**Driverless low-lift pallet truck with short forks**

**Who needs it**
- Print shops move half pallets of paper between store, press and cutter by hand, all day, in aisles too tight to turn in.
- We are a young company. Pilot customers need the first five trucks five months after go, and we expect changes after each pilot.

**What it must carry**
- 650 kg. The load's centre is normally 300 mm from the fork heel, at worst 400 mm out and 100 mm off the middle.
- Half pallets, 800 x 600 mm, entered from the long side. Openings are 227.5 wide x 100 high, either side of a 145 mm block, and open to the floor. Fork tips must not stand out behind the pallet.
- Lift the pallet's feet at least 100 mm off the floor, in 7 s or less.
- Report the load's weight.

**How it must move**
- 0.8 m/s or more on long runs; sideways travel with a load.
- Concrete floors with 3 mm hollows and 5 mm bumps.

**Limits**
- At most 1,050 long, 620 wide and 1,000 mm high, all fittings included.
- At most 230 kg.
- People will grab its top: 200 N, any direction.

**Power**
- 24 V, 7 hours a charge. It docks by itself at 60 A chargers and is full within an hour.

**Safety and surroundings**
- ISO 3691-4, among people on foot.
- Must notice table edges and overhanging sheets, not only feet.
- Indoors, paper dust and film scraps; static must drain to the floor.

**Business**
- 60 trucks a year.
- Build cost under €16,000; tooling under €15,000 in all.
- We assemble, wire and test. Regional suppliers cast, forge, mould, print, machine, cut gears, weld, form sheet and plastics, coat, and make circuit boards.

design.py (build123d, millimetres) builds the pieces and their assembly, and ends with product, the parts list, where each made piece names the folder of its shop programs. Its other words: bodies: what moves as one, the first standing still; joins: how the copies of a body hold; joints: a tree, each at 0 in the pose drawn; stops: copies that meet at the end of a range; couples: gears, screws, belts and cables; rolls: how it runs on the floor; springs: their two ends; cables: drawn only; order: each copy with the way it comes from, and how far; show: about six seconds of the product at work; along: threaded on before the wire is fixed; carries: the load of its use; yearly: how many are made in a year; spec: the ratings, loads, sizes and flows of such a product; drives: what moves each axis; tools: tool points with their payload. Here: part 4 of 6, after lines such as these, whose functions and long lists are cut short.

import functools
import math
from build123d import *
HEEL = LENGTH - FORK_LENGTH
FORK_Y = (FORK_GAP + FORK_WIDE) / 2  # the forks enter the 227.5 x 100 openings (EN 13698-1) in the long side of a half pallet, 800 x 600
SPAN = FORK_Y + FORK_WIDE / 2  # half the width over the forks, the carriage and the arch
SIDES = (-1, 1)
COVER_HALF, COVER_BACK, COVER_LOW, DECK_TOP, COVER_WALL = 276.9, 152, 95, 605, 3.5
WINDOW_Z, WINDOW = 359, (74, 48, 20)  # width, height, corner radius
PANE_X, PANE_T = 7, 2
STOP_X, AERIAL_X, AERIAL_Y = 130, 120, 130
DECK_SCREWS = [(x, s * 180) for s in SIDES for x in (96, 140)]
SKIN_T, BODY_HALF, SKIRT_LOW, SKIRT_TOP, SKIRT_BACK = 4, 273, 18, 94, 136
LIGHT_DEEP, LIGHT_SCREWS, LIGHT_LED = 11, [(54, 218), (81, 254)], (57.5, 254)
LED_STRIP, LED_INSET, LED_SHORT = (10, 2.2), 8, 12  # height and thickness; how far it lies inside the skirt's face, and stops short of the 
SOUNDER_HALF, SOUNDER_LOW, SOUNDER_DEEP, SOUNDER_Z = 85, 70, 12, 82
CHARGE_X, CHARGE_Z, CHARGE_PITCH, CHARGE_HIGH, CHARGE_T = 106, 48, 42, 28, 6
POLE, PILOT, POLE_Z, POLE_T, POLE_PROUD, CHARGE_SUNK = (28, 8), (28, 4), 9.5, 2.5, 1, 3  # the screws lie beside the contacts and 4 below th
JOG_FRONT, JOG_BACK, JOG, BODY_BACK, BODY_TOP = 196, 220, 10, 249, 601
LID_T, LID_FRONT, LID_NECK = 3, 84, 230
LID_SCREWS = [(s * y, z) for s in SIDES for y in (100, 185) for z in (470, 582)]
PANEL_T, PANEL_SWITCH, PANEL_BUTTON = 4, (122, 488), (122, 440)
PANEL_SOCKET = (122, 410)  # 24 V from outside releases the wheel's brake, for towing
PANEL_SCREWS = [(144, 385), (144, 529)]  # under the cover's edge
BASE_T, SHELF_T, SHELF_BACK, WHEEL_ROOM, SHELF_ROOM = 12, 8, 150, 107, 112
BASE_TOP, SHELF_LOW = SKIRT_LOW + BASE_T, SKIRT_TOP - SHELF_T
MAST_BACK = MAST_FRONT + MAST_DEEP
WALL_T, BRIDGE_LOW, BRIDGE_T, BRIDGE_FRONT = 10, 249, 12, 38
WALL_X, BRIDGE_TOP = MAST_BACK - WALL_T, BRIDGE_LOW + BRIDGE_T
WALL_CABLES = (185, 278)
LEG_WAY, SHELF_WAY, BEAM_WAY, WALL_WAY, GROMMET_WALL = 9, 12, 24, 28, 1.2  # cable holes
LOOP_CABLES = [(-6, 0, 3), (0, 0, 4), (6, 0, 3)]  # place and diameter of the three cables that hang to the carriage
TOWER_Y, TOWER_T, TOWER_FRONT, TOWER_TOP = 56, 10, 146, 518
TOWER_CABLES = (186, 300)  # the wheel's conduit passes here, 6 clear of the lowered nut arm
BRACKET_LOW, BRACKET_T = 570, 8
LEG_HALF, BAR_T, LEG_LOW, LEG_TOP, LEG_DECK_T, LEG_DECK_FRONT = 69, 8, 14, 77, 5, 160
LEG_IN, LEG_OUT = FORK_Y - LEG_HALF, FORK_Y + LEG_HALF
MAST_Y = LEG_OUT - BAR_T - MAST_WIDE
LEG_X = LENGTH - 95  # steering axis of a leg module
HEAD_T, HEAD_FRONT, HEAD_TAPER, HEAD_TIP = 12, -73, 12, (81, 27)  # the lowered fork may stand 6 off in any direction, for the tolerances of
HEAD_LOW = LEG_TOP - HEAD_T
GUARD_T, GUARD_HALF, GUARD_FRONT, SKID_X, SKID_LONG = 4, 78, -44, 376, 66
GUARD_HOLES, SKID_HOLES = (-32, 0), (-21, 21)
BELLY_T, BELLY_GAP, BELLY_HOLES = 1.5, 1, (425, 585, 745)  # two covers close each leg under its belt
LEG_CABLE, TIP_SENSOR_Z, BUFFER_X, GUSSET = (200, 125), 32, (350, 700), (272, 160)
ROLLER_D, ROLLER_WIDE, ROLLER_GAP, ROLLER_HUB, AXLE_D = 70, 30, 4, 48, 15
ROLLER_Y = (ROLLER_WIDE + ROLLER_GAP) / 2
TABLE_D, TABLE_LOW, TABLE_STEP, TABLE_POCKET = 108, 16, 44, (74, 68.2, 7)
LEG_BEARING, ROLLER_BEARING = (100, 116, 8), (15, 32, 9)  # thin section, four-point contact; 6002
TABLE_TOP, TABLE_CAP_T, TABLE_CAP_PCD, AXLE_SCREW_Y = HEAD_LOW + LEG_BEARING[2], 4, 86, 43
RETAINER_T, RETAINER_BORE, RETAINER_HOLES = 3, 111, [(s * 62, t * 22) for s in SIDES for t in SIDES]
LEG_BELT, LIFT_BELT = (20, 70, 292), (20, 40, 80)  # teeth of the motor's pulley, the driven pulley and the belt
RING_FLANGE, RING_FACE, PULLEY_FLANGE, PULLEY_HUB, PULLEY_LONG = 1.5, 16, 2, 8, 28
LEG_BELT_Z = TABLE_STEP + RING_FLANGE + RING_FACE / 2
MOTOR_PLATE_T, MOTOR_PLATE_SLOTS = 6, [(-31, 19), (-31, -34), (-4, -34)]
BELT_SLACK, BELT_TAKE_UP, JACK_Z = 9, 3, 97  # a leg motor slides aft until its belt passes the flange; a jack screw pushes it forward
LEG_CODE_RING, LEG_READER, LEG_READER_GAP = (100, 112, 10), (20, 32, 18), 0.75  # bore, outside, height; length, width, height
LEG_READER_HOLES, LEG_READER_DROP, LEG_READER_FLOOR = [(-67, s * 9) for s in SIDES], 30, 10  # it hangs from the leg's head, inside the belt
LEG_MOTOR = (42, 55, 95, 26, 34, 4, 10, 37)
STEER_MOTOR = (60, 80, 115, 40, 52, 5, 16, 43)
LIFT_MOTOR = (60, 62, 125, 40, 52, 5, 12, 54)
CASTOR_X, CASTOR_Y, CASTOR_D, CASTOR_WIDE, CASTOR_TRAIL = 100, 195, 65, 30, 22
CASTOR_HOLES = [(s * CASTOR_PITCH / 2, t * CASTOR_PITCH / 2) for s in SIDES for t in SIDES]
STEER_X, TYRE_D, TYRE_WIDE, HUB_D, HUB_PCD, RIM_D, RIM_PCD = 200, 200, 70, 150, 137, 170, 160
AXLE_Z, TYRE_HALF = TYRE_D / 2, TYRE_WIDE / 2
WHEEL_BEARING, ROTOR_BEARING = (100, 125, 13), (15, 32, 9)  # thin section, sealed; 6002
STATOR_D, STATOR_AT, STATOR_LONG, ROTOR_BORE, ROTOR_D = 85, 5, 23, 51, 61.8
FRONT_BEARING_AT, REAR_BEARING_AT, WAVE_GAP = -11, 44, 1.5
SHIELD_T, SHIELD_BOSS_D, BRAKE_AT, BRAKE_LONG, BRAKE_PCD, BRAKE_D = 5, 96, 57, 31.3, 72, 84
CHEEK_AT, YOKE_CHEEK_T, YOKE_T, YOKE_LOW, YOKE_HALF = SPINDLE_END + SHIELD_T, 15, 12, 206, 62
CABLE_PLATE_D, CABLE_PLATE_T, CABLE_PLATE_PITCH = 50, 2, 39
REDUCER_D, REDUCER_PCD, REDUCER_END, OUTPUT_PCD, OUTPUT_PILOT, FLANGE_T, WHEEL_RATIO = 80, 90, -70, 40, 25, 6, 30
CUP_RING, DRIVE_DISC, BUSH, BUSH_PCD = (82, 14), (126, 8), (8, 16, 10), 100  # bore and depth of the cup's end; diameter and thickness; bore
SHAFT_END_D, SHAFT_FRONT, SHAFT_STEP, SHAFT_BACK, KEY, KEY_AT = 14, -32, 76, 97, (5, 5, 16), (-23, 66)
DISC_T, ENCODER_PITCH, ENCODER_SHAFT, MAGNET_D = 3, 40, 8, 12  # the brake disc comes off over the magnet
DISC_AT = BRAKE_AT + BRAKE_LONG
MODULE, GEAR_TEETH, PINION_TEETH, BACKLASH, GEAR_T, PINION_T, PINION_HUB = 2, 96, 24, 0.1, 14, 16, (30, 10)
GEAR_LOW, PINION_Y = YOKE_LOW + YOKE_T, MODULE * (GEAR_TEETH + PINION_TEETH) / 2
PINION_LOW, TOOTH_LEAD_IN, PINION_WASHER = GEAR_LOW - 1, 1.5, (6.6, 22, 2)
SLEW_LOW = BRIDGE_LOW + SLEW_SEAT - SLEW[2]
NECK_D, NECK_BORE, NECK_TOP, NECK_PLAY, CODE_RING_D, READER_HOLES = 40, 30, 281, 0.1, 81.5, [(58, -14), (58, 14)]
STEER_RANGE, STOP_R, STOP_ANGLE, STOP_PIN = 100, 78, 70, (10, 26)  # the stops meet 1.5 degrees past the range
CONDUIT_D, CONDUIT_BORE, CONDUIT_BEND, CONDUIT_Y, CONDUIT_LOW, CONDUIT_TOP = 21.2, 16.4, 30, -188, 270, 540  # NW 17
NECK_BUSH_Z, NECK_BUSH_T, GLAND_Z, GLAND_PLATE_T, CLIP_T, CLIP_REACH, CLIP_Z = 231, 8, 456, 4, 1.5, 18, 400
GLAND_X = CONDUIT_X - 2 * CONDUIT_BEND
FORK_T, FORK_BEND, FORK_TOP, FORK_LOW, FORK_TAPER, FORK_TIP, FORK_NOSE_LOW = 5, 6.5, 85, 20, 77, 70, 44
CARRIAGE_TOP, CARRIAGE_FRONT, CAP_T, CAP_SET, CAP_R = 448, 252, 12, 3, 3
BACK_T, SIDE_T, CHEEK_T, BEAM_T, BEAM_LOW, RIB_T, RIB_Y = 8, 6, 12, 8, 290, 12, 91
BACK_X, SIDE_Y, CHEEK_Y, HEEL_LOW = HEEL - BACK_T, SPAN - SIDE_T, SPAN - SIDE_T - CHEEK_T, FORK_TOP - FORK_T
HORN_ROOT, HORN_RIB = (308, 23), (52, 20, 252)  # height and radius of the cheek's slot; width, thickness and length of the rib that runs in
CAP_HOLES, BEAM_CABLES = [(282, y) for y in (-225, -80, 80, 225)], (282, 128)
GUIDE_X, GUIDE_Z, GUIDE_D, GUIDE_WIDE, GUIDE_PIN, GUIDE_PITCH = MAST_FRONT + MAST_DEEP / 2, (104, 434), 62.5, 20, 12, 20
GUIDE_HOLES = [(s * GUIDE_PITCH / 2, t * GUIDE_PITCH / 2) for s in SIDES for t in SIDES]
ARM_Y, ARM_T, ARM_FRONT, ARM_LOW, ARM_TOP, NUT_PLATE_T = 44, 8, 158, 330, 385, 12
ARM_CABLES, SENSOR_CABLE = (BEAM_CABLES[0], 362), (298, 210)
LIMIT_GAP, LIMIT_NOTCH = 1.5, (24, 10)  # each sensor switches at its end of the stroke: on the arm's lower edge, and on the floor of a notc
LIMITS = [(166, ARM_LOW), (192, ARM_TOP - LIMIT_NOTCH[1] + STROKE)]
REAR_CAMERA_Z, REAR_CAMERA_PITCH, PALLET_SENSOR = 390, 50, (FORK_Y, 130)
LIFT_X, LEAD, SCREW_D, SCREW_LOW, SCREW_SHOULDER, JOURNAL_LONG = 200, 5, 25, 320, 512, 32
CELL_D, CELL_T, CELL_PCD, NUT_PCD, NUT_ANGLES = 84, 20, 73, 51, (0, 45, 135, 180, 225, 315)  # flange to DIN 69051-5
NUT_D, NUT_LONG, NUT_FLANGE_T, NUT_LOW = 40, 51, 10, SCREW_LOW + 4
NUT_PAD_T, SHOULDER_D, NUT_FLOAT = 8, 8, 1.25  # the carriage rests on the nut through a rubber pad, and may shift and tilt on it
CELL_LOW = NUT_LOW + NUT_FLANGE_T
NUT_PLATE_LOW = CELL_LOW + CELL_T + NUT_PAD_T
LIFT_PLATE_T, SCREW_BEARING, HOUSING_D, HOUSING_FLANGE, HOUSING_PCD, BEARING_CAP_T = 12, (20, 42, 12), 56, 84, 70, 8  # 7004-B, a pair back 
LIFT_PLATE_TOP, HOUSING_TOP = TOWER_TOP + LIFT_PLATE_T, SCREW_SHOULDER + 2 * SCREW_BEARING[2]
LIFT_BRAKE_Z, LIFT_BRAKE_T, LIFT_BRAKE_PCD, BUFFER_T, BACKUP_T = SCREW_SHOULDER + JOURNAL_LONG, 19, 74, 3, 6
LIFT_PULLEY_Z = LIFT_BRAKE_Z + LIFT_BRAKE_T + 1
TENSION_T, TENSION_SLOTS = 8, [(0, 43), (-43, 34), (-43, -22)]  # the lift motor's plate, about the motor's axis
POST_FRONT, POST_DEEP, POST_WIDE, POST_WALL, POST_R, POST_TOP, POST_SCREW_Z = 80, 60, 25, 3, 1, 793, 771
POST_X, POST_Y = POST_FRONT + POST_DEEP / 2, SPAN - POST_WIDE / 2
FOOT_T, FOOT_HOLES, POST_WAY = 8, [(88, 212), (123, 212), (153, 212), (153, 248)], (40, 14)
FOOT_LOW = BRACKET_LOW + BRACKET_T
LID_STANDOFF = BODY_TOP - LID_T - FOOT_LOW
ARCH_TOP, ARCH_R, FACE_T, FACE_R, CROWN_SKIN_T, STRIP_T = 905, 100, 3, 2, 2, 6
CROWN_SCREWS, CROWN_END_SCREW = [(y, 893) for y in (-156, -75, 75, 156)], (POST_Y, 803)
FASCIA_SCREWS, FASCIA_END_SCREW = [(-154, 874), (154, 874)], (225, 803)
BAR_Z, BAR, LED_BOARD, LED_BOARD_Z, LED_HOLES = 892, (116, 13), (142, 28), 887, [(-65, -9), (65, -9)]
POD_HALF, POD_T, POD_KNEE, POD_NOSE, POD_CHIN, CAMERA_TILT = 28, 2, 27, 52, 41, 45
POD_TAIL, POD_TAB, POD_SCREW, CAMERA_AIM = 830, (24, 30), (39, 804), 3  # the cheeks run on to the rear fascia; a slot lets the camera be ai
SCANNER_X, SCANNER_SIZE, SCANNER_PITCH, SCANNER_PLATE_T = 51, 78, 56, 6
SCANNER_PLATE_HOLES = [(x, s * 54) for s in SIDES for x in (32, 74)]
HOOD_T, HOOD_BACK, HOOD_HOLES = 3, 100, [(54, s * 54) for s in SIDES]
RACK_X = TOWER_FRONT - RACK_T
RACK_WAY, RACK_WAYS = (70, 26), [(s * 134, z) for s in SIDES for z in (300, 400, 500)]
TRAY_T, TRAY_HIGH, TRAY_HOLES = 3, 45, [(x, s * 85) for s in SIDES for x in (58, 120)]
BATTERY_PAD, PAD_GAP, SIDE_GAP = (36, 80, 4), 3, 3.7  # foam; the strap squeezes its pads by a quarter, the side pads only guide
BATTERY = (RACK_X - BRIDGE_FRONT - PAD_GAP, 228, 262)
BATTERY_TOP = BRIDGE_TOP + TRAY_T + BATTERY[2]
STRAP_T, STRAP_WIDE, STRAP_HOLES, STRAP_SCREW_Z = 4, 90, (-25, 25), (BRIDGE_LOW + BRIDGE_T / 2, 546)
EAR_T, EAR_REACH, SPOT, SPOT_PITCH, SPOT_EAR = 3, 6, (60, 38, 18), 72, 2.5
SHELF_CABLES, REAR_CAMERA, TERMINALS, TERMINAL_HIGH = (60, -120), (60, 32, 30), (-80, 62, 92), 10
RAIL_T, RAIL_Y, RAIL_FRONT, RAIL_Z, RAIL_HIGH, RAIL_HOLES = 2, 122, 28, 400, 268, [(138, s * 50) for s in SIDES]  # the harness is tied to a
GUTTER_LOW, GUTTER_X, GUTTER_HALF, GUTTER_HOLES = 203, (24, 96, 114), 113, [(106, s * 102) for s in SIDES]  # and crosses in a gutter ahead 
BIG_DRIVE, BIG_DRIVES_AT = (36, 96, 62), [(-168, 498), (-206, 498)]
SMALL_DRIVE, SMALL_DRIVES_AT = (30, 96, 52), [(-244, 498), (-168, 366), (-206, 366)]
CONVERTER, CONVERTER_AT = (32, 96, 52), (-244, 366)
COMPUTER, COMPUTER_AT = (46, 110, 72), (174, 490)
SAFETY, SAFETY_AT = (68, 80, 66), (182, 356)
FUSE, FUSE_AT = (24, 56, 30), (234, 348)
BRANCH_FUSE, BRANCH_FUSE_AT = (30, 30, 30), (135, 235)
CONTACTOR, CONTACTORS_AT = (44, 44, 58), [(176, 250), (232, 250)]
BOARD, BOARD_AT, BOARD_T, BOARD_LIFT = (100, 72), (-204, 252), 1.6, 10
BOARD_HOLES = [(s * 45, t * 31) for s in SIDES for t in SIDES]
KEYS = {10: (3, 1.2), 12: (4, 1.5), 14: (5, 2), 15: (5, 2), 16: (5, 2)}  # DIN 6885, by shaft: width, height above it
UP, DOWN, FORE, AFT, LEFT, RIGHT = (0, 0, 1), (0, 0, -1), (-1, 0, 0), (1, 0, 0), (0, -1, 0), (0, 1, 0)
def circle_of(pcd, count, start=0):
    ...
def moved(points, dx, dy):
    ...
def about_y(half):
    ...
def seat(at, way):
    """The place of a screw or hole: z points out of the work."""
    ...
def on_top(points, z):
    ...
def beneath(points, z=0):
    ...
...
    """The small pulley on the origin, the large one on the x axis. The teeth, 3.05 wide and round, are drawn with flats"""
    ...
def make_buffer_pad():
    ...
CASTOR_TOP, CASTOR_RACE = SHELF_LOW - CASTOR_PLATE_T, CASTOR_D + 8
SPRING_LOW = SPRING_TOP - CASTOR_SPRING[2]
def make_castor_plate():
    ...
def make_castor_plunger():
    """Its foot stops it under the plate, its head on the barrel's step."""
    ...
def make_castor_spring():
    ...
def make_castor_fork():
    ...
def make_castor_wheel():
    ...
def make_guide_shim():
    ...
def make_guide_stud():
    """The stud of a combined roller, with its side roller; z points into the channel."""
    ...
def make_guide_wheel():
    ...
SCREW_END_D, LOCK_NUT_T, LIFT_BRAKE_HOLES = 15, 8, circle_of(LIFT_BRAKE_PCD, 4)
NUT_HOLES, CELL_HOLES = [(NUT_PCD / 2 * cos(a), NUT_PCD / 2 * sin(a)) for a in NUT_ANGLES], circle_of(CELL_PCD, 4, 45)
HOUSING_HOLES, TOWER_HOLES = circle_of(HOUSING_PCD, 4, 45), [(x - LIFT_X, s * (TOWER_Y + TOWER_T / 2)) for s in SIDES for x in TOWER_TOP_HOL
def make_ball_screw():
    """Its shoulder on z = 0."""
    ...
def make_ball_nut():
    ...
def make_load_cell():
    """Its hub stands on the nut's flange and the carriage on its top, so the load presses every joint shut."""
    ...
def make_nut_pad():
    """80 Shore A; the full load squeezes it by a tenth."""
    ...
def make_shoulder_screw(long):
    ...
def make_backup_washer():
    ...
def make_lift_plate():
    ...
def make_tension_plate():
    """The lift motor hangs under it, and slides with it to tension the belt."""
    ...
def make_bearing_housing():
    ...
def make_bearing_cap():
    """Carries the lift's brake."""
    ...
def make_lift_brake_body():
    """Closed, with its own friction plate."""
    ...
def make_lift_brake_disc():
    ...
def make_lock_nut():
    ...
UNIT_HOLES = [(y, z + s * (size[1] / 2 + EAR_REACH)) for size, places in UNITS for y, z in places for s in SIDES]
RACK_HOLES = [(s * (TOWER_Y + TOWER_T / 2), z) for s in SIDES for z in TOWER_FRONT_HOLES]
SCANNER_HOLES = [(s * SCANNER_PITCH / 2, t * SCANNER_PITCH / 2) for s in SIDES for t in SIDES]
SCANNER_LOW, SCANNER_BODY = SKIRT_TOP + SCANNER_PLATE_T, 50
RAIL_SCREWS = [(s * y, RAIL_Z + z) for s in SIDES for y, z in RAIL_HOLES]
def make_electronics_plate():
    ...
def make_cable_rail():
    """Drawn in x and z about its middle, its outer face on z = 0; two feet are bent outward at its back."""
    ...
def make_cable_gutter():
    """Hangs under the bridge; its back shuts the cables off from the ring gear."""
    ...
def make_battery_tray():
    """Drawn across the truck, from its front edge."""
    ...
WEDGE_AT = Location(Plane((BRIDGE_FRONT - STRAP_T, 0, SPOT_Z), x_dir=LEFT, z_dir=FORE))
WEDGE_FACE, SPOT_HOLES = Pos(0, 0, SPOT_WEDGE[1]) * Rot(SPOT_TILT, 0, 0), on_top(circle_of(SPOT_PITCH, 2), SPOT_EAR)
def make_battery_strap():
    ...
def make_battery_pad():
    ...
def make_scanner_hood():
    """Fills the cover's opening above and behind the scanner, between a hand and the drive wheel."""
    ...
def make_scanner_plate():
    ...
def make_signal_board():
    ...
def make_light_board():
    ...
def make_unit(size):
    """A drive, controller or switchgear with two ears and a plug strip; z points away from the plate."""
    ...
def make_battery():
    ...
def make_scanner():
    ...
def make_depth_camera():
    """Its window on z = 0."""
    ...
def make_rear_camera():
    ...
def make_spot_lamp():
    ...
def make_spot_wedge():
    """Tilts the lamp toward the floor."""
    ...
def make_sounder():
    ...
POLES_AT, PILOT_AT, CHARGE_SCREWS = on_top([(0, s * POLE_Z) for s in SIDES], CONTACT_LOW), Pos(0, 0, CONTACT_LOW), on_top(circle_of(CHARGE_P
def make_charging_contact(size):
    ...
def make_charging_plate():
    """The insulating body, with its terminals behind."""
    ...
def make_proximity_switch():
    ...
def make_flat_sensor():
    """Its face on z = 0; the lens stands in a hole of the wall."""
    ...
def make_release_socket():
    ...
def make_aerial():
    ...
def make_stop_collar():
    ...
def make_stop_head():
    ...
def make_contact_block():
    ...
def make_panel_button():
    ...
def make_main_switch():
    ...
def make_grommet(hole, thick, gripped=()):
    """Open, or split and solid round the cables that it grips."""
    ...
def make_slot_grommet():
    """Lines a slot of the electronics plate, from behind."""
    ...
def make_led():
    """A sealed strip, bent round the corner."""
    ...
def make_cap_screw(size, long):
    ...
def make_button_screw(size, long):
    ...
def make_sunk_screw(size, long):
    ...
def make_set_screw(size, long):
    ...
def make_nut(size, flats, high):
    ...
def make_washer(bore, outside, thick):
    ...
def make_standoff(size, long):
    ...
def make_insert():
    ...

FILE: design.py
def make_key():
    with BuildPart() as key:
        with BuildSketch():
            SlotOverall(KEY[2], KEY[0])
        extrude(amount=KEY[1])
    return key.part


@functools.cache
def make_bearing_ring(sizes, inner):
    """The outer ring carries the seals."""
    bore, outside, wide = sizes[0] / 2, sizes[1] / 2, sizes[2]
    split, lip = bore + 0.32 * (outside - bore), outside - 0.3 * (outside - bore)
    if inner:
        return make_turned([(bore, 0, 0.3), (split, 0), (split, wide), (bore, wide, 0.3)])
    return make_turned([(split + 0.1, 0.3), (lip, 0.3), (lip, 0), (outside, 0, 0.3), (outside, wide, 0.3), (lip, wide), (lip, wide - 0.3), (split + 0.1, wide - 0.3)])

# ---------------------------------------------------------------- places

def lengthwise(side, inner, thick):
    """A plate drawn in x and z, its inner face that far from the middle."""
    return Pos(0, inner + thick if side > 0 else -inner, 0) * Location(Plane.XZ)


def crosswise(x, facing=1):
    """A plate drawn in y and z, its underside at x, its top toward the forks (1) or the nose (-1)."""
    return Pos(x, 0, 0) * Rot(0, 0, 90 - 90 * facing) * Location(Plane.YZ)


def level(side, z, thick):
    """A level plate drawn for the right; the left one is turned over."""
    return Pos(0, 0, z) if side > 0 else Pos(0, 0, z + thick) * Rot(180, 0, 0)


def handed(side, x, y, z):
    """A piece drawn for the right; the left one is turned round."""
    return Location((x, side * y, z), (0, 0, 90 - 90 * side))


def on_rack(y, z, lift=0):
    return Location(Plane((RACK_X - lift, y, z), x_dir=LEFT, z_dir=FORE))


def each(places, spots):
    return [place * spot for place in places for spot in spots]


FLIP = Rot(180, 0, 0)
AXLE = Location(Plane((STEER_X, 0, AXLE_Z), x_dir=UP, z_dir=RIGHT))
STEER, LIFT = Pos(STEER_X, 0, 0), Pos(LIFT_X, 0, 0)
PINION = STEER * Pos(0, PINION_Y) * Rot(0, 0, 180 / PINION_TEETH - 90)
LEG_LINES, LEGS, LEG_MOTORS, SKIDS = ([Pos(x, s * FORK_Y) for s in SIDES] for x in (0, LEG_X, LEG_MOTOR_X, SKID_X))
LEG_MOTOR_Z = LEG_TOP + MOTOR_PLATE_T
LEG_PULLEYS = each(LEG_MOTORS, [Rot(0, 0, belt_layout(*LEG_BELT)[2])])
ROLLERS = each(LEGS, [seat((0, s * ROLLER_Y, ROLLER_D / 2), RIGHT) for s in SIDES])
ROLLER_BEARINGS = each(ROLLERS, [Pos(0, 0, -ROLLER_WIDE / 2), Pos(0, 0, ROLLER_WIDE / 2 - ROLLER_BEARING[2])])
MOTOR_PLATE_SCREWS = [Pos(LEG_MOTOR_X + x, s * (FORK_Y + y), LEG_MOTOR_Z) for s in SIDES for x, y in MOTOR_PLATE_SLOTS]
CASTORS = [Pos(CASTOR_X, s * CASTOR_Y) for s in SIDES]
GUIDES = [Location(Plane((GUIDE_X, s * CHEEK_Y, z), x_dir=AFT, z_dir=(0, -s, 0))) for s in SIDES for z in GUIDE_Z]
LIFT_BELT_Z = LIFT_PULLEY_Z + PULLEY_FLANGE + RING_FACE / 2
LIFT_MOTOR_AT = LIFT * Pos(0, LIFT_MOTOR_Y)
TENSION_SCREWS = each([LIFT_MOTOR_AT], on_top(TENSION_SLOTS, LIFT_PLATE_TOP + TENSION_T))
LIFT_PULLEYS = [place * Rot(0, 0, 90 + angle) for place, angle in zip((LIFT_MOTOR_AT, LIFT), belt_layout(*LIFT_BELT)[2:])]
PULLEY_SCREW_Z = PULLEY_LONG - RING_FACE / 2 - PULLEY_FLANGE - PULLEY_HUB / 2
CROWN_SIDES = [crosswise(POST_X + s * CROWN_INSIDE / 2, s) for s in SIDES]
LIGHT_BOARDS = each(CROWN_SIDES, [Pos(0, LED_BOARD_Z, -STRIP_T - BOARD_T)])
PANEL_Y = BODY_HALF - SKIN_T

PANEL_FITTINGS = [seat((x, PANEL_Y, z), RIGHT) for x, z in (PANEL_SWITCH, PANEL_BUTTON)]
RELEASE_SOCKET = seat((PANEL_SOCKET[0], PANEL_Y, PANEL_SOCKET[1]), RIGHT)
POD_SCREWS = each(CROWN_SIDES[1:], on_top(about_y([POD_SCREW]), FACE_T))
CHARGER = Location(Plane((CHARGE_X, BODY_HALF, CHARGE_Z), x_dir=AFT, z_dir=RIGHT))
SPOT_AT = WEDGE_AT * WEDGE_FACE
BATTERY_X = RACK_X - BATTERY[0] / 2
BATTERY_PADS = [Pos(BATTERY_X, 0, BATTERY_TOP + PAD_GAP) * FLIP, Location(Plane((BRIDGE_FRONT, 0, BATTERY_TOP - 70), x_dir=UP, z_dir=AFT)),
                *[Location(Plane((BATTERY_X, s * (BATTERY[1] / 2 + SIDE_GAP), BRIDGE_TOP + TRAY_HIGH - 1 - BATTERY_PAD[0] / 2), x_dir=UP, z_dir=(0, -s, 0))) for s in SIDES]]
LIMIT_Y = ARM_Y + ARM_T + LIMIT_GAP
LIMIT_SENSORS = [seat((x, LIMIT_Y, z), LEFT) for x, z in LIMITS]
TIP_SENSORS, PALLET_SENSOR_AT = [facing_aft(LEG_X + HEAD_TIP[0], s * FORK_Y, TIP_SENSOR_Z) for s in SIDES], facing_aft(HEEL, *PALLET_SENSOR)
RAILS = [Location(Plane((0, s * (RAIL_Y + RAIL_T), RAIL_Z), x_dir=AFT, z_dir=(0, -s, 0))) for s in SIDES]
CLIP_AT = Location(Plane((WALL_X, CONDUIT_Y, CLIP_Z), x_dir=RIGHT, z_dir=FORE))


def set_screw_at(shaft, z):
    """An M4 x 4 that bears on the key of that shaft."""
    return seat((shaft / 2 + KEYS[shaft][1] + 4, 0, z), AFT)


if __name__ == "__main__":
    assembly = Compound(children=[
        Pos(0, 0, SKIRT_LOW) * make_base_plate(),  # Base plate-1
        *[lengthwise(s, LEG_IN, BAR_T) * make_inner_leg_plate() for s in SIDES],  # Inner leg plate
        *[lengthwise(s, LEG_OUT - BAR_T, BAR_T) * make_outer_leg_bar() for s in SIDES],  # Outer leg bar
        *[level(s, LEG_TOP - LEG_DECK_T, LEG_DECK_T) * make_leg_deck() for s in SIDES],  # Leg deck
        *[leg * Pos(0, 0, HEAD_LOW) * make_leg_head() for leg in LEGS],  # Leg head
        *[leg * Pos(0, 0, LEG_LOW) * make_leg_nose() for leg in LEGS],  # Leg nose
        *[handed(s, GUIDE_X, MAST_Y, BASE_TOP) * make_mast_channel() for s in SIDES],  # Mast channel
        Pos(0, 0, SHELF_LOW) * make_front_shelf(),  # Front shelf-1
        Location() * make_skirt(),  # Skirt-1
        Location() * make_left_side_plate(),  # Left side plate-1
        Location() * make_right_side_plate(),  # Right side plate-1
        STEER * Pos(0, 0, BRIDGE_LOW) * make_bridge(),  # Bridge-1
        *[place * make_rear_wall() for place in (crosswise(MAST_BACK, -1), crosswise(WALL_X))],  # Rear wall
        *[lengthwise(s, TOWER_Y, TOWER_T) * make_lift_tower() for s in SIDES],  # Lift tower
        *[level(s, BRACKET_LOW, BRACKET_T) * make_arch_bracket() for s in SIDES],  # Arch bracket
        Pos(0, 0, GLAND_Z - GLAND_PLATE_T) * make_gland_plate(),  # Gland plate-1
        *[leg * Pos(0, 0, LEG_LOW - GUARD_T) * make_wheel_guard() for leg in LEGS],  # Wheel guard
        *[skid * Pos(0, 0, LEG_LOW - GUARD_T) * make_skid_pad() for skid in SKIDS],  # Skid pad
        *[p * make_sunk_screw(4, 12) for p in each(LEGS, beneath(bar_holes(GUARD_HOLES), LEG_LOW - GUARD_T))],  # Guard screw
        *[p * make_sunk_screw(4, 12) for p in each(SKIDS, beneath(bar_holes(SKID_HOLES), LEG_LOW - GUARD_T))],  # Skid screw
        *[p * Pos(0, 0, LEG_LOW - BELLY_T) * make_belt_cover() for p in LEG_LINES],  # Belt cover
        *[p * make_heel_cover() for p in LEG_LINES],  # Heel cover
        *[p * make_button_screw(4, 8) for p in each(LEG_LINES, HEEL_COVER_SCREWS + beneath(bar_holes(BELLY_HOLES), LEG_LOW - BELLY_T))],  # Belt cover screw
        *[p * make_buffer_pad() for p in [Location((x, s * FORK_Y, LEG_TOP), (0, 0, 90)) for s in SIDES for x in BUFFER_X] + on_top([(LIFT_X - 6, s * ARM_Y) for s in SIDES], TOWER_TOP - BUFFER_T)],  # Buffer pad
        *[leg * make_turntable() for leg in LEGS],  # Turntable
        *[leg * Location((0, 0, TABLE_STEP), (0, 0, belt_layout(*LEG_BELT)[3])) * make_toothed_ring() for leg in LEGS],  # Toothed ring
        *[leg * Pos(0, 0, HEAD_LOW) * make_bearing_ring(LEG_BEARING, True) for leg in LEGS],  # Leg bearing inner ring
        *[leg * Pos(0, 0, HEAD_LOW) * make_bearing_ring(LEG_BEARING, False) for leg in LEGS],  # Leg bearing outer ring
        *[leg * Pos(0, 0, HEAD_LOW - RETAINER_T) * make_bearing_retainer() for leg in LEGS],  # Bearing retainer
        *[p * make_sunk_screw(4, 12) for p in each(LEGS, beneath(RETAINER_HOLES, HEAD_LOW - RETAINER_T))],  # Retainer screw
        *[leg * Pos(0, 0, TABLE_TOP) * make_table_cap() for leg in LEGS],  # Table cap
        *[p * make_sunk_screw(4, 12) for p in each(LEGS, on_top(TABLE_CAP_HOLES, TABLE_TOP + TABLE_CAP_T))],  # Table screw
        *[leg * Pos(0, 0, TABLE_LOW) * make_washer(*LEG_CODE_RING) for leg in LEGS],  # Leg code ring
        *[p * make_standoff(4, LEG_READER_DROP) for p in each(LEGS, beneath(LEG_READER_HOLES, HEAD_LOW))],  # Leg reader standoff
        *[leg * Pos(0, 0, HEAD_LOW - LEG_READER_DROP) * make_leg_reader() for leg in LEGS],  # Leg reader
        *[p * make_cap_screw(4, 20) for p in each(LEGS, beneath(LEG_READER_HOLES, HEAD_LOW - LEG_READER_DROP - LEG_READER_FLOOR))],  # Leg reader screw
        *[leg * seat((0, 0, ROLLER_D / 2), RIGHT) * make_roller_axle() for leg in LEGS],  # Roller axle
        *[leg * seat((0, AXLE_SCREW_Y, (ROLLER_D - AXLE_D) / 2 - 10), DOWN) * make_set_screw(6, 10) for leg in LEGS],  # Axle screw
        *[p * make_axle_washer() for p in each(ROLLERS, [Pos(0, 0, s * (ROLLER_WIDE + ROLLER_GAP / 2) / 2) for s in SIDES])],  # Axle washer
        *[p * make_roller_spacer() for p in ROLLERS],  # Roller spacer
        *[p * make_load_roller() for p in ROLLERS],  # Load roller
        *[p * make_bearing_ring(ROLLER_BEARING, True) for p in ROLLER_BEARINGS],  # Roller bearing inner ring
        *[p * make_bearing_ring(ROLLER_BEARING, False) for p in ROLLER_BEARINGS],  # Roller bearing outer ring
        *[motor * Pos(0, 0, LEG_BELT_Z) * make_belt(*LEG_BELT) for motor in LEG_MOTORS],  # Leg belt
        *[Pos(LEG_MOTOR_X, s * FORK_Y) * level(s, LEG_TOP, MOTOR_PLATE_T) * make_motor_plate() for s in SIDES],  # Motor plate
        *[motor * Pos(0, 0, LEG_MOTOR_Z) * make_gearmotor(LEG_MOTOR) for motor in LEG_MOTORS],  # Leg motor
        *[pulley * Pos(0, 0, LEG_MOTOR_Z) * make_gearmotor_shaft(LEG_MOTOR) for pulley in LEG_PULLEYS],  # Leg motor shaft
        *[p * make_button_screw(4, 12) for p in each(LEG_MOTORS, beneath(gearbox_holes(LEG_MOTOR), LEG_TOP))],  # Leg motor screw
        *[pulley * Pos(0, 0, LEG_BELT_Z) * make_pulley(LEG_BELT[0], LEG_MOTOR[6]) for pulley in LEG_PULLEYS],  # Leg pulley
        *[pulley * set_screw_at(LEG_MOTOR[6], LEG_BELT_Z + PULLEY_SCREW_Z) * make_set_screw(4, 4) for pulley in LEG_PULLEYS],  # Leg pulley screw
        *[p * make_washer(5.3, 10, 1) for p in MOTOR_PLATE_SCREWS],  # Motor plate washer
        *[p * Pos(0, 0, 1) * make_cap_screw(5, 12) for p in MOTOR_PLATE_SCREWS],  # Motor plate screw
        *[seat((LEG_MOTOR_X + LEG_MOTOR[0] / 2 + 25, s * FORK_Y, JACK_Z), AFT) * make_set_screw(5, 25) for s in SIDES],  # Belt jack screw
        STEER * Pos(0, 0, YOKE_LOW) * make_yoke_top(),  # Yoke top-1
        AXLE * Pos(0, 0, CHEEK_AT) * make_yoke_cheek(),  # Yoke cheek-1
        STEER * Pos(0, 0, YOKE_LOW - CABLE_PLATE_T) * make_cable_plate(),  # Cable plate-1
        *[STEER * p * make_button_screw(4, 8) for p in beneath(CABLE_PLATE_HOLES, YOKE_LOW - CABLE_PLATE_T)],  # Cable plate screw
        STEER * Pos(0, 0, GEAR_LOW) * make_ring_gear(),  # Ring gear-1
        STEER * Pos(0, 0, GEAR_LOW + GEAR_T) * make_steering_neck(),  # Steering neck-1
        STEER * Pos(0, 0, SLEW_LOW) * make_slewing_ring(True),  # Slewing inner ring-1
        STEER * Pos(0, 0, SLEW_LOW) * make_slewing_ring(False),  # Slewing outer ring-1
        *[STEER * p * make_button_screw(5, 40) for p in beneath(YOKE_HOLES, YOKE_LOW)],  # Gear screw
        STEER * seat((*WAY_HOLE, GEAR_LOW), DOWN) * make_button_screw(5, 30),  # Short gear screw-1
        *[STEER * p * make_sunk_screw(5, 20) for p in on_top(OUTER_RING_HOLES, BRIDGE_TOP)],  # Slewing screw
        STEER * Pos(-STOP_R, 0, GEAR_LOW + GEAR_T) * make_cap_screw(8, 12),  # Stop screw-1
        *[STEER * p * make_stop_pin() for p in on_top(STEER_STOPS, BRIDGE_TOP)],  # Stop pin
        STEER * make_gear_guard(),  # Gear guard-1
        *[STEER * p * make_button_screw(4, 8) for p in SHROUD_SCREWS],  # Gear guard screw
        STEER * Pos(0, 0, BRIDGE_TOP) * make_code_ring(),  # Code ring-1
        STEER * Pos(0, 0, BRIDGE_TOP) * make_ring_reader(),  # Ring reader-1
        *[STEER * p * make_cap_screw(3, 20) for p in on_top(READER_HOLES, BRIDGE_TOP + READER_HIGH)],  # Reader screw
        STEER * Pos(0, PINION_Y, BRIDGE_TOP) * make_gearmotor(STEER_MOTOR),  # Steering motor-1
        PINION * Pos(0, 0, BRIDGE_TOP) * make_steering_shaft(),  # Steering motor shaft-1
        *[STEER * Pos(0, PINION_Y) * p * make_cap_screw(5, 20) for p in beneath(gearbox_holes(STEER_MOTOR), BRIDGE_LOW)],  # Steering motor screw
        PINION * Pos(0, 0, PINION_LOW) * make_pinion(),  # Pinion-1
        PINION * set_screw_at(STEER_MOTOR[6], PINION_LOW + PINION_SCREW_Z) * make_set_screw(4, 4),  # Pinion screw-1
        PINION * Pos(0, 0, PINION_LOW) * FLIP * make_washer(*PINION_WASHER),  # Pinion washer-1
        PINION * Pos(0, 0, PINION_LOW - PINION_WASHER[2]) * FLIP * make_cap_screw(6, 16),  # Pinion end screw-1
        AXLE * make_motor_housing(),  # Motor housing-1
        AXLE * Pos(0, 0, STATOR_AT + STATOR_LONG / 2) * make_stator(),  # Stator-1
        AXLE * Pos(0, 0, STATOR_AT + STATOR_LONG / 2) * make_magnet_rotor(),  # Magnet rotor-1
        AXLE * make_rotor_shaft(),  # Rotor shaft-1
        *[AXLE * p * make_key() for p in KEY_PLACES],  # Rotor key
        *[AXLE * Pos(0, 0, u) * make_bearing_ring(ROTOR_BEARING, True) for u in (FRONT_BEARING_AT, REAR_BEARING_AT)],  # Rotor bearing inner ring
        *[AXLE * Pos(0, 0, u) * make_bearing_ring(ROTOR_BEARING, False) for u in (FRONT_BEARING_AT, REAR_BEARING_AT)],  # Rotor bearing outer ring
        AXLE * Pos(0, 0, REAR_BEARING_AT + ROTOR_BEARING[2] + WAVE_GAP / 2) * make_wave_washer(),  # Wave washer-1
        AXLE * make_end_shield(),  # End shield-1
        *[AXLE * p * make_cap_screw(6, 30) for p in on_top(SPINDLE_HOLES, CHEEK_AT + YOKE_CHEEK_T)],  # Spindle screw
        AXLE * Pos(0, 0, BRAKE_AT) * make_brake_body(),  # Brake body-1
        AXLE * Pos(0, 0, BRAKE_AT) * make_brake_disc(),  # Brake disc-1
        AXLE * Pos(0, 0, BRAKE_AT) * make_brake_seal(),  # Brake seal-1
        AXLE * Pos(0, 0, DISC_AT) * make_encoder_plate(),  # Encoder plate-1
        *[AXLE * p * make_button_screw(4, 40) for p in on_top(BRAKE_HOLES, DISC_AT + DISC_T)],  # Brake screw
        AXLE * Pos(0, 0, DISC_AT + DISC_T) * make_encoder_case(),  # Encoder case-1
        AXLE * Pos(0, 0, DISC_AT + DISC_T) * make_encoder_disc(),  # Encoder disc-1
        *[AXLE * p * make_button_screw(3, 5) for p in on_top(ENCODER_HOLES, DISC_AT + DISC_T + 2)],  # Encoder screw
        AXLE * make_wheel_hub(),  # Wheel hub-1
        AXLE * make_wheel_spacer(),  # Wheel spacer-1
        AXLE * make_tyre(),  # Tyre-1
        *[AXLE * Pos(0, 0, u) * make_bearing_ring(WHEEL_BEARING, True) for u in (-TYRE_HALF, WHEEL_SEAT)],  # Wheel bearing inner ring
        *[AXLE * Pos(0, 0, u) * make_bearing_ring(WHEEL_BEARING, False) for u in (-TYRE_HALF, WHEEL_SEAT)],  # Wheel bearing outer ring
        AXLE * make_reducer_case(),  # Reducer case-1
        AXLE * make_reducer_input(),  # Reducer input-1
        AXLE * make_reducer_output(),  # Reducer output-1
        *[AXLE * p * make_cap_screw(5, 16) for p in beneath(REDUCER_HOLES, -TYRE_HALF - FLANGE_T)],  # Reducer screw
        AXLE * make_drive_cup(),  # Drive cup-1
        AXLE * make_drive_disc(),  # Drive disc-1
        *[AXLE * p * make_washer(*BUSH) for p in beneath(BUSH_HOLES, CUP_END)],  # Drive bush
        *[AXLE * p * make_shoulder_screw(BUSH[2]) for p in beneath(BUSH_HOLES, CUP_END - BUSH[2])],  # Drive pin
        *[AXLE * p * make_cap_screw(6, 20) for p in beneath(OUTPUT_HOLES, REDUCER_END - DRIVE_DISC[1])],  # Cup screw
        *[AXLE * p * make_cap_screw(6, 20) for p in beneath(HUB_HOLES, -TYRE_HALF - FLANGE_T)],  # Hub screw
        *[AXLE * p * make_cap_screw(5, 16) for p in beneath(RIM_HOLES, -TYRE_HALF - FLANGE_T)],  # Tyre screw
        *[p * make_castor_plate() for p in CASTORS],  # Castor plate
        *[p * make_castor_plunger() for p in CASTORS],  # Castor plunger
        *[p * Pos(0, 0, SPRING_LOW) * make_castor_spring() for p in CASTORS],  # Castor spring
        *[p * make_castor_fork() for p in CASTORS],  # Castor fork
        *[p * seat((CASTOR_TRAIL, 0, CASTOR_D / 2), RIGHT) * make_castor_wheel() for p in CASTORS],  # Castor wheel
        *[p * make_cap_screw(8, 12) for p in each(CASTORS, beneath(CASTOR_HOLES, CASTOR_TOP))],  # Castor screw
        crosswise(BACK_X) * make_carriage_back(),  # Carriage back-1
        lengthwise(-1, CHEEK_Y, CHEEK_T) * make_left_cheek(),  # Left cheek-1
        lengthwise(1, CHEEK_Y, CHEEK_T) * make_right_cheek(),  # Right cheek-1
        *[lengthwise(s, CHEEK_Y - HORN_RIB[1], HORN_RIB[1]) * Pos(GUIDE_X, sum(GUIDE_Z) / 2) * make_horn_rib() for s in SIDES],  # Horn rib
        *[lengthwise(s, SIDE_Y, SIDE_T) * make_carriage_side() for s in SIDES],  # Carriage side
        *[level(s, HEEL_LOW, BEAM_T) * make_heel_plate() for s in SIDES],  # Heel plate
        *[Pos(0, 0, z) * make_carriage_beam() for z in (BEAM_LOW, CARRIAGE_TOP - BEAM_T)],  # Carriage beam
        *[lengthwise(s, RIB_Y, RIB_T) * make_heel_rib() for s in SIDES],  # Heel rib
        *[lengthwise(s, ARM_Y, ARM_T) * make_nut_arm() for s in SIDES],  # Nut arm
        LIFT * Pos(0, 0, NUT_PLATE_LOW) * make_nut_plate(),  # Nut plate-1
        *[Pos(HEEL, s * FORK_Y, FORK_TOP) * make_fork_shell() for s in SIDES],  # Fork shell
        Pos(CAP_X, 0, CARRIAGE_TOP) * make_carriage_cap(),  # Carriage cap-1
        *[p * make_sunk_screw(5, 20) for p in on_top(CAP_HOLES, CARRIAGE_TOP + CAP_T)],  # Cap screw
        *[p * make_guide_shim() for p in GUIDES],  # Guide shim
        *[p * make_guide_stud() for p in GUIDES],  # Guide stud
        *[p * make_guide_wheel() for p in GUIDES],  # Guide wheel
        *[p * make_sunk_screw(6, 25) for p in each(GUIDES, beneath(GUIDE_HOLES, -CHEEK_T))],  # Guide screw
        crosswise(BACK_X) * Pos(0, REAR_CAMERA_Z) * make_rear_camera(),  # Rear camera-1
        *[crosswise(HEEL) * p * make_sunk_screw(4, 16) for p in on_top(moved(circle_of(REAR_CAMERA_PITCH, 2), 0, REAR_CAMERA_Z), 0)],  # Rear camera screw
        LIFT_PULLEYS[1] * Pos(0, 0, SCREW_SHOULDER) * make_ball_screw(),  # Ball screw-1
        LIFT * Pos(0, 0, NUT_LOW) * make_ball_nut(),  # Ball nut-1
        LIFT * Pos(0, 0, CELL_LOW) * make_load_cell(),  # Load cell-1
        LIFT * Pos(0, 0, CELL_LOW + CELL_T) * make_nut_pad(),  # Nut pad-1
        *[LIFT * p * make_cap_screw(6, 20) for p in beneath(NUT_HOLES, NUT_LOW)],  # Nut screw
        *[LIFT * p * make_shoulder_screw(NUT_PLATE_T + NUT_PAD_T) for p in on_top(CELL_HOLES, NUT_PLATE_LOW + NUT_PLATE_T)],  # Load cell screw
        LIFT * Pos(0, 0, SCREW_LOW) * FLIP * make_backup_washer(),  # Backup washer-1
        LIFT * Pos(0, 0, SCREW_LOW - BACKUP_T) * FLIP * make_sunk_screw(6, 20),  # Backup screw-1
        LIFT * Pos(0, 0, TOWER_TOP) * make_lift_plate(),  # Lift plate-1
        *[LIFT * p * make_cap_screw(6, 25) for p in on_top(TOWER_HOLES, LIFT_PLATE_TOP)],  # Lift plate screw
        LIFT * Pos(0, 0, SCREW_SHOULDER) * make_bearing_housing(),  # Bearing housing-1
        *[LIFT * Pos(0, 0, SCREW_SHOULDER + k * SCREW_BEARING[2]) * make_bearing_ring(SCREW_BEARING, True) for k in range(2)],  # Screw bearing inner ring
        *[LIFT * Pos(0, 0, SCREW_SHOULDER + k * SCREW_BEARING[2]) * make_bearing_ring(SCREW_BEARING, False) for k in range(2)],  # Screw bearing outer ring
        LIFT * Pos(0, 0, HOUSING_TOP) * make_bearing_cap(),  # Bearing cap-1
        *[LIFT * p * make_sunk_screw(6, 25) for p in on_top(HOUSING_HOLES, HOUSING_TOP + BEARING_CAP_T)],  # Housing screw
        LIFT * Pos(0, 0, HOUSING_TOP) * make_lock_nut(),  # Lock nut-1
        LIFT * Pos(0, 0, LIFT_BRAKE_Z) * make_lift_brake_body(),  # Lift brake body-1
        LIFT_PULLEYS[1] * Pos(0, 0, LIFT_BRAKE_Z) * make_lift_brake_disc(),  # Lift brake disc-1
        *[LIFT * p * make_cap_screw(4, 20) for p in on_top(LIFT_BRAKE_HOLES, LIFT_BRAKE_Z + LIFT_BRAKE_T - 5)],  # Lift brake screw
        LIFT_PULLEYS[1] * Pos(0, 0, LIFT_BELT_Z) * make_pulley(LIFT_BELT[1], SCREW_END_D),  # Screw pulley-1
        LIFT_PULLEYS[1] * set_screw_at(SCREW_END_D, LIFT_BELT_Z + PULLEY_SCREW_Z) * make_set_screw(4, 4),  # Screw pulley screw-1
        LIFT_MOTOR_AT * Pos(0, 0, LIFT_PLATE_TOP) * make_tension_plate(),  # Tension plate-1
        LIFT_MOTOR_AT * Pos(0, 0, LIFT_PLATE_TOP) * FLIP * make_gearmotor(LIFT_MOTOR),  # Lift motor-1
        LIFT_PULLEYS[0] * Pos(0, 0, LIFT_PLATE_TOP) * FLIP * make_gearmotor_shaft(LIFT_MOTOR),  # Lift motor shaft-1
        *[p * make_washer(6.4, 12, 1.6) for p in TENSION_SCREWS],  # Tension washer
        *[p * Pos(0, 0, 1.6) * make_cap_screw(6, 20) for p in TENSION_SCREWS],  # Tension screw
        *[LIFT_MOTOR_AT * p * make_cap_screw(5, 16) for p in on_top(gearbox_holes(LIFT_MOTOR), LIFT_PLATE_TOP + TENSION_T)],  # Lift motor screw
        LIFT_PULLEYS[0] * Pos(0, 0, LIFT_BELT_Z) * FLIP * make_pulley(LIFT_BELT[0], LIFT_MOTOR[6]),  # Lift pulley-1
        LIFT_PULLEYS[0] * set_screw_at(LIFT_MOTOR[6], LIFT_BELT_Z - PULLEY_SCREW_Z) * make_set_screw(4, 4),  # Lift pulley screw-1

        LIFT_MOTOR_AT * Location((0, 0, LIFT_BELT_Z), (0, 0, 90)) * make_belt(*LIFT_BELT),  # Lift belt-1
        *[face * Pos(0, 0, -SKIN_T) * make_flat_sensor() for face in TIP_SENSORS],  # Fork tip sensor
        *[p * make_sunk_screw(3, 10) for p in each(TIP_SENSORS, on_top(SENSOR_HOLES, 0))],  # Fork tip screw
        PALLET_SENSOR_AT * Pos(0, 0, -BACK_T) * make_flat_sensor(),  # Pallet sensor-1
        *[PALLET_SENSOR_AT * p * make_sunk_screw(3, 12) for p in on_top(SENSOR_HOLES, 0)],  # Pallet screw
        *[face * make_proximity_switch() for face in LIMIT_SENSORS],  # Lift limit sensor
        *[face * Pos(0, 0, LIMIT_Y - TOWER_Y - TOWER_T) * FLIP * make_nut(12, 18, 6) for face in LIMIT_SENSORS],  # Lift limit nut
        Pos(SCANNER_X, 0, SKIRT_TOP) * make_scanner_plate(),  # Scanner plate-1
        Pos(SCANNER_X, 0, SCANNER_LOW) * make_scanner(),  # Scanner-1
        *[Pos(SCANNER_X, 0) * p * make_sunk_screw(5, 12) for p in beneath(SCANNER_HOLES, SKIRT_TOP)],  # Scanner screw
        Location() * make_scanner_hood(),  # Scanner hood-1
        *[p * make_button_screw(4, 8) for p in on_top(HOOD_HOLES, SCANNER_LOW + HOOD_T)],  # Hood screw
        *[p * make_cap_screw(5, 12) for p in on_top(SCANNER_PLATE_HOLES, SCANNER_LOW)],  # Scanner plate screw
        Location() * make_sounder_box(),  # Sounder box-1
        on_nose(0, SOUNDER_Z, SKIN_T + 9) * make_sounder(),  # Sounder-1
        *[p * Pos(0, 0, -SKIN_T - 0.1) * make_insert() for p in NOSE_SCREWS],  # Sounder insert
        *[p * make_button_screw(4, 10) for p in NOSE_SCREWS],  # Nose screw
        Pos(0, 0, SKIRT_TOP) * make_left_corner_light(),  # Left corner light-1
        Pos(0, 0, SKIRT_TOP) * make_right_corner_light(),  # Right corner light-1
        *[p * make_button_screw(4, 10) for p in on_top([(x, s * y) for s in SIDES for x, y in LIGHT_SCREWS], SKIRT_TOP + 3)],  # Corner light screw
        *[level(s, SKIRT_TOP - LED_STRIP[0], LED_STRIP[0]) * make_led() for s in SIDES],  # Corner LED
        CHARGER * make_charging_plate(),  # Charging plate-1
        *[CHARGER * p * make_charging_contact(POLE) for p in POLES_AT],  # Charging pole
        CHARGER * PILOT_AT * make_charging_contact(PILOT),  # Charging pilot-1
        *[CHARGER * p * make_sunk_screw(4, 8) for p in CHARGE_SCREWS],  # Charging plate screw
        lengthwise(1, PANEL_Y - PANEL_T, PANEL_T) * make_control_panel(),  # Control panel-1
        *[seat((x, BODY_HALF, z), RIGHT) * make_sunk_screw(4, 8) for x, z in PANEL_SCREWS],  # Panel screw
        PANEL_FITTINGS[0] * make_main_switch(),  # Main switch-1
        PANEL_FITTINGS[1] * make_panel_button(),  # Start button-1
        RELEASE_SOCKET * make_release_socket(),  # Release socket-1
        RELEASE_SOCKET * Pos(0, 0, -PANEL_T) * FLIP * make_nut(12, 18, 6),  # Release socket nut-1
        *[p * FLIP * make_nut(22, 26, 4) for p in each(PANEL_FITTINGS, [Pos(0, 0, -PANEL_T)]) + [Pos(STOP_X, 0, BODY_TOP)]],  # Button nut
        Pos(STOP_X, 0, DECK_TOP) * make_stop_collar(),  # Stop collar-1
        Pos(STOP_X, 0, DECK_TOP) * make_stop_head(),  # Stop head-1
        Pos(STOP_X, 0, DECK_TOP - 20) * make_contact_block(),  # Stop contacts-1
        *[p * make_aerial() for p in on_top(AERIALS, DECK_TOP)],  # Aerial
        *[p * make_nut(10, 16, 5) for p in beneath(AERIALS, BODY_TOP - LID_T)],  # Aerial nut
        crosswise(RACK_X) * make_electronics_plate(),  # Electronics plate-1
        *[on_rack(*p) * make_sunk_screw(5, 16) for p in RACK_HOLES],  # Electronics plate screw
        *[on_rack(*p) * make_unit(BIG_DRIVE) for p in BIG_DRIVES_AT],  # Main drive
        *[on_rack(*p) * make_unit(SMALL_DRIVE) for p in SMALL_DRIVES_AT],  # Steering drive
        on_rack(*CONVERTER_AT) * make_unit(CONVERTER),  # Converter-1
        on_rack(*COMPUTER_AT) * make_unit(COMPUTER),  # Computer-1
        on_rack(*SAFETY_AT) * make_unit(SAFETY),  # Safety controller-1
        on_rack(*FUSE_AT) * make_unit(FUSE),  # Fuse-1
        on_rack(*BRANCH_FUSE_AT) * make_unit(BRANCH_FUSE),  # Branch fuse-1
        *[on_rack(*p) * make_unit(CONTACTOR) for p in CONTACTORS_AT],  # Contactor
        *[on_rack(*p, EAR_T) * make_button_screw(4, 8) for p in UNIT_HOLES],  # Unit screw
        *[on_rack(*p) * make_standoff(3, BOARD_LIFT) for p in moved(BOARD_HOLES, *BOARD_AT)],  # Board standoff
        on_rack(*BOARD_AT, BOARD_LIFT) * make_signal_board(),  # Signal board-1
        *[on_rack(*p, BOARD_LIFT + BOARD_T) * make_button_screw(3, 6) for p in moved(BOARD_HOLES, *BOARD_AT)],  # Board screw
        *[p * make_cable_rail() for p in RAILS],  # Cable rail
        *[on_rack(*p, RAIL_T) * make_button_screw(4, 8) for p in RAIL_SCREWS],  # Cable rail screw
        Location() * make_cable_gutter(),  # Cable gutter-1
        *[p * make_button_screw(4, 10) for p in beneath(GUTTER_HOLES, BRIDGE_LOW - RAIL_T)],  # Cable gutter screw
        Pos(BRIDGE_FRONT, 0, BRIDGE_TOP) * make_battery_tray(),  # Battery tray-1
        *[p * make_sunk_screw(4, 12) for p in on_top(TRAY_HOLES, BRIDGE_TOP + TRAY_T)],  # Tray screw
        Pos(BATTERY_X, 0, BRIDGE_TOP + TRAY_T) * make_battery(),  # Battery-1
        Location() * make_battery_strap(),  # Battery strap-1
        *[p * make_battery_pad() for p in BATTERY_PADS],  # Battery pad
        *[seat((BRIDGE_FRONT - STRAP_T, y, STRAP_SCREW_Z[0]), FORE) * make_cap_screw(6, 12) for y in STRAP_HOLES],  # Lower strap screw
        *[on_rack(y, STRAP_SCREW_Z[1], STRAP_T) * make_cap_screw(4, 8) for y in STRAP_HOLES],  # Upper strap screw
        WEDGE_AT * make_spot_wedge(),  # Spot wedge-1
        SPOT_AT * make_spot_lamp(),  # Spot lamp-1
        *[SPOT_AT * p * make_button_screw(3, 10) for p in SPOT_HOLES],  # Spot screw
        *[Pos(LEG_CABLE[0], s * LEG_CABLE[1], LEG_TOP) * make_grommet(SHELF_WAY, LEG_DECK_T) for s in SIDES],  # Leg grommet
        Pos(*SHELF_CABLES, SKIRT_TOP) * make_grommet(SHELF_WAY, SHELF_T),  # Shelf grommet-1
        crosswise(MAST_BACK) * Pos(*WALL_CABLES) * make_grommet(WALL_WAY, WALL_T, LOOP_CABLES),  # Wall grommet-1
        Pos(*BEAM_CABLES, BEAM_LOW) * FLIP * make_grommet(BEAM_WAY, BEAM_T, LOOP_CABLES),  # Beam grommet-1
        Pos(*SENSOR_CABLE, BEAM_LOW) * FLIP * make_grommet(LEG_WAY, BEAM_T),  # Sensor grommet-1
        seat((ARM_CABLES[0], ARM_Y + ARM_T, ARM_CABLES[1]), RIGHT) * make_grommet(BEAM_WAY, ARM_T),  # Arm grommet-1
        *[seat((TOWER_CABLES[0], s * (TOWER_Y + TOWER_T), TOWER_CABLES[1]), (0, s, 0)) * make_grommet(BEAM_WAY, TOWER_T) for s in SIDES],  # Tower grommet
        *[crosswise(TOWER_FRONT) * Pos(*p) * make_slot_grommet() for p in RACK_WAYS],  # Slot grommet
        STEER * Pos(0, 0, NECK_BUSH_Z) * make_neck_bush(),  # Neck bush-1
        Location() * make_wheel_conduit(),  # Wheel conduit-1
        Pos(GLAND_X, CONDUIT_Y, GLAND_Z) * make_conduit_gland(),  # Conduit gland-1
        CLIP_AT * make_conduit_clip(),  # Conduit clip-1
        CLIP_AT * Pos(CLIP_REACH, 0, 2 * CLIP_T) * make_button_screw(5, 10),  # Conduit clip screw-1
        *[level(s, FOOT_LOW, FOOT_T) * make_post_foot() for s in SIDES],  # Post foot
        *[handed(s, POST_X, POST_Y, POST_LOW) * make_post() for s in SIDES],  # Post
        *[p * make_cap_screw(8, 16) for p in on_top([(x, s * y) for s in SIDES for x, y in FOOT_HOLES], POST_LOW)],  # Foot screw
        *[handed(s, POST_X, POST_Y, POST_TOP) * make_post_plug() for s in SIDES],  # Post plug
        *[seat((POST_X, s * (SPAN - POST_WIDE), POST_SCREW_Z), (0, -s, 0)) * make_button_screw(5, 10) for s in SIDES],  # Post screw
        crosswise(CROWN_FRONT + FACE_T) * make_crown_skin(),  # Crown skin-1
        *[p * make_crown_face() for p in CROWN_SIDES],  # Crown face
        *[p * Pos(0, BAR_Z) * make_light_lens() for p in CROWN_SIDES],  # Light lens
        *[p * Pos(0, 0, -STRIP_T) * make_crown_strip() for p in CROWN_SIDES],  # Crown strip
        *[p * make_light_board() for p in LIGHT_BOARDS],  # Light board
        *[p * make_button_screw(3, 6) for p in each(LIGHT_BOARDS, beneath(LED_HOLES))],  # Light board screw
        *[p * make_sunk_screw(3, 8) for p in each(CROWN_SIDES, on_top(CROWN_SCREWS + about_y([CROWN_END_SCREW]), FACE_T))],  # Crown screw
        crosswise(CROWN_FRONT) * make_front_fascia(),  # Front fascia-1
        CROWN_SIDES[1] * make_rear_fascia(),  # Rear fascia-1
        *[p * make_button_screw(4, 8) for p in each(CROWN_SIDES, on_top(FASCIA_SCREWS + about_y([FASCIA_END_SCREW]), FACE_T))],  # Fascia screw
        Location() * make_pod_roof(),  # Pod roof-1
        *[lengthwise(s, POD_HALF - POD_T, POD_T) * make_pod_cheek() for s in SIDES],  # Pod cheek
        *[p * make_pod_tab() for p in (crosswise(POD_END + POD_T, -1), crosswise(POD_END))],  # Pod tab
        *[p * make_button_screw(4, 10) for p in POD_SCREWS],  # Pod screw
        *[p * Pos(0, 0, -FACE_T - POD_T) * FLIP * make_nut(4, 7, 3.2) for p in POD_SCREWS],  # Pod nut
        CAMERA_PLACE * make_depth_camera(),  # Depth camera-1
        *[p * make_button_screw(4, 8) for p in CAMERA_SCREWS],  # Camera screw
        Pos(0, 0, BODY_TOP) * make_lid(),  # Lid-1
        Pos(0, 0, BODY_TOP) * make_top_deck(),  # Top deck-1
        *[p * make_standoff(4, LID_STANDOFF) for p in on_top(DECK_SCREWS, FOOT_LOW)],  # Lid standoff
        *[p * make_button_screw(4, 16) for p in on_top(DECK_SCREWS, DECK_TOP)],  # Deck screw
        *[seat((MAST_BACK + LID_T, y, z), AFT) * make_sunk_screw(4, 12) for y, z in LID_SCREWS],  # Lid screw
        Location() * make_front_cover(),  # Front cover-1
        Location() * make_bumper_band(),  # Bumper band-1
        crosswise(0) * Pos(0, WINDOW_Z) * make_window_bezel(),  # Window bezel-1
        crosswise(PANE_X) * Pos(0, WINDOW_Z) * make_window_pane(),  # Window pane-1
        *[p * make_washer(4.3, 9, 0.8) for p in COVER_SCREWS],  # Cover washer
        *[p * Pos(0, 0, 0.8) * make_button_screw(4, 10) for p in COVER_SCREWS],  # Cover screw
    ])
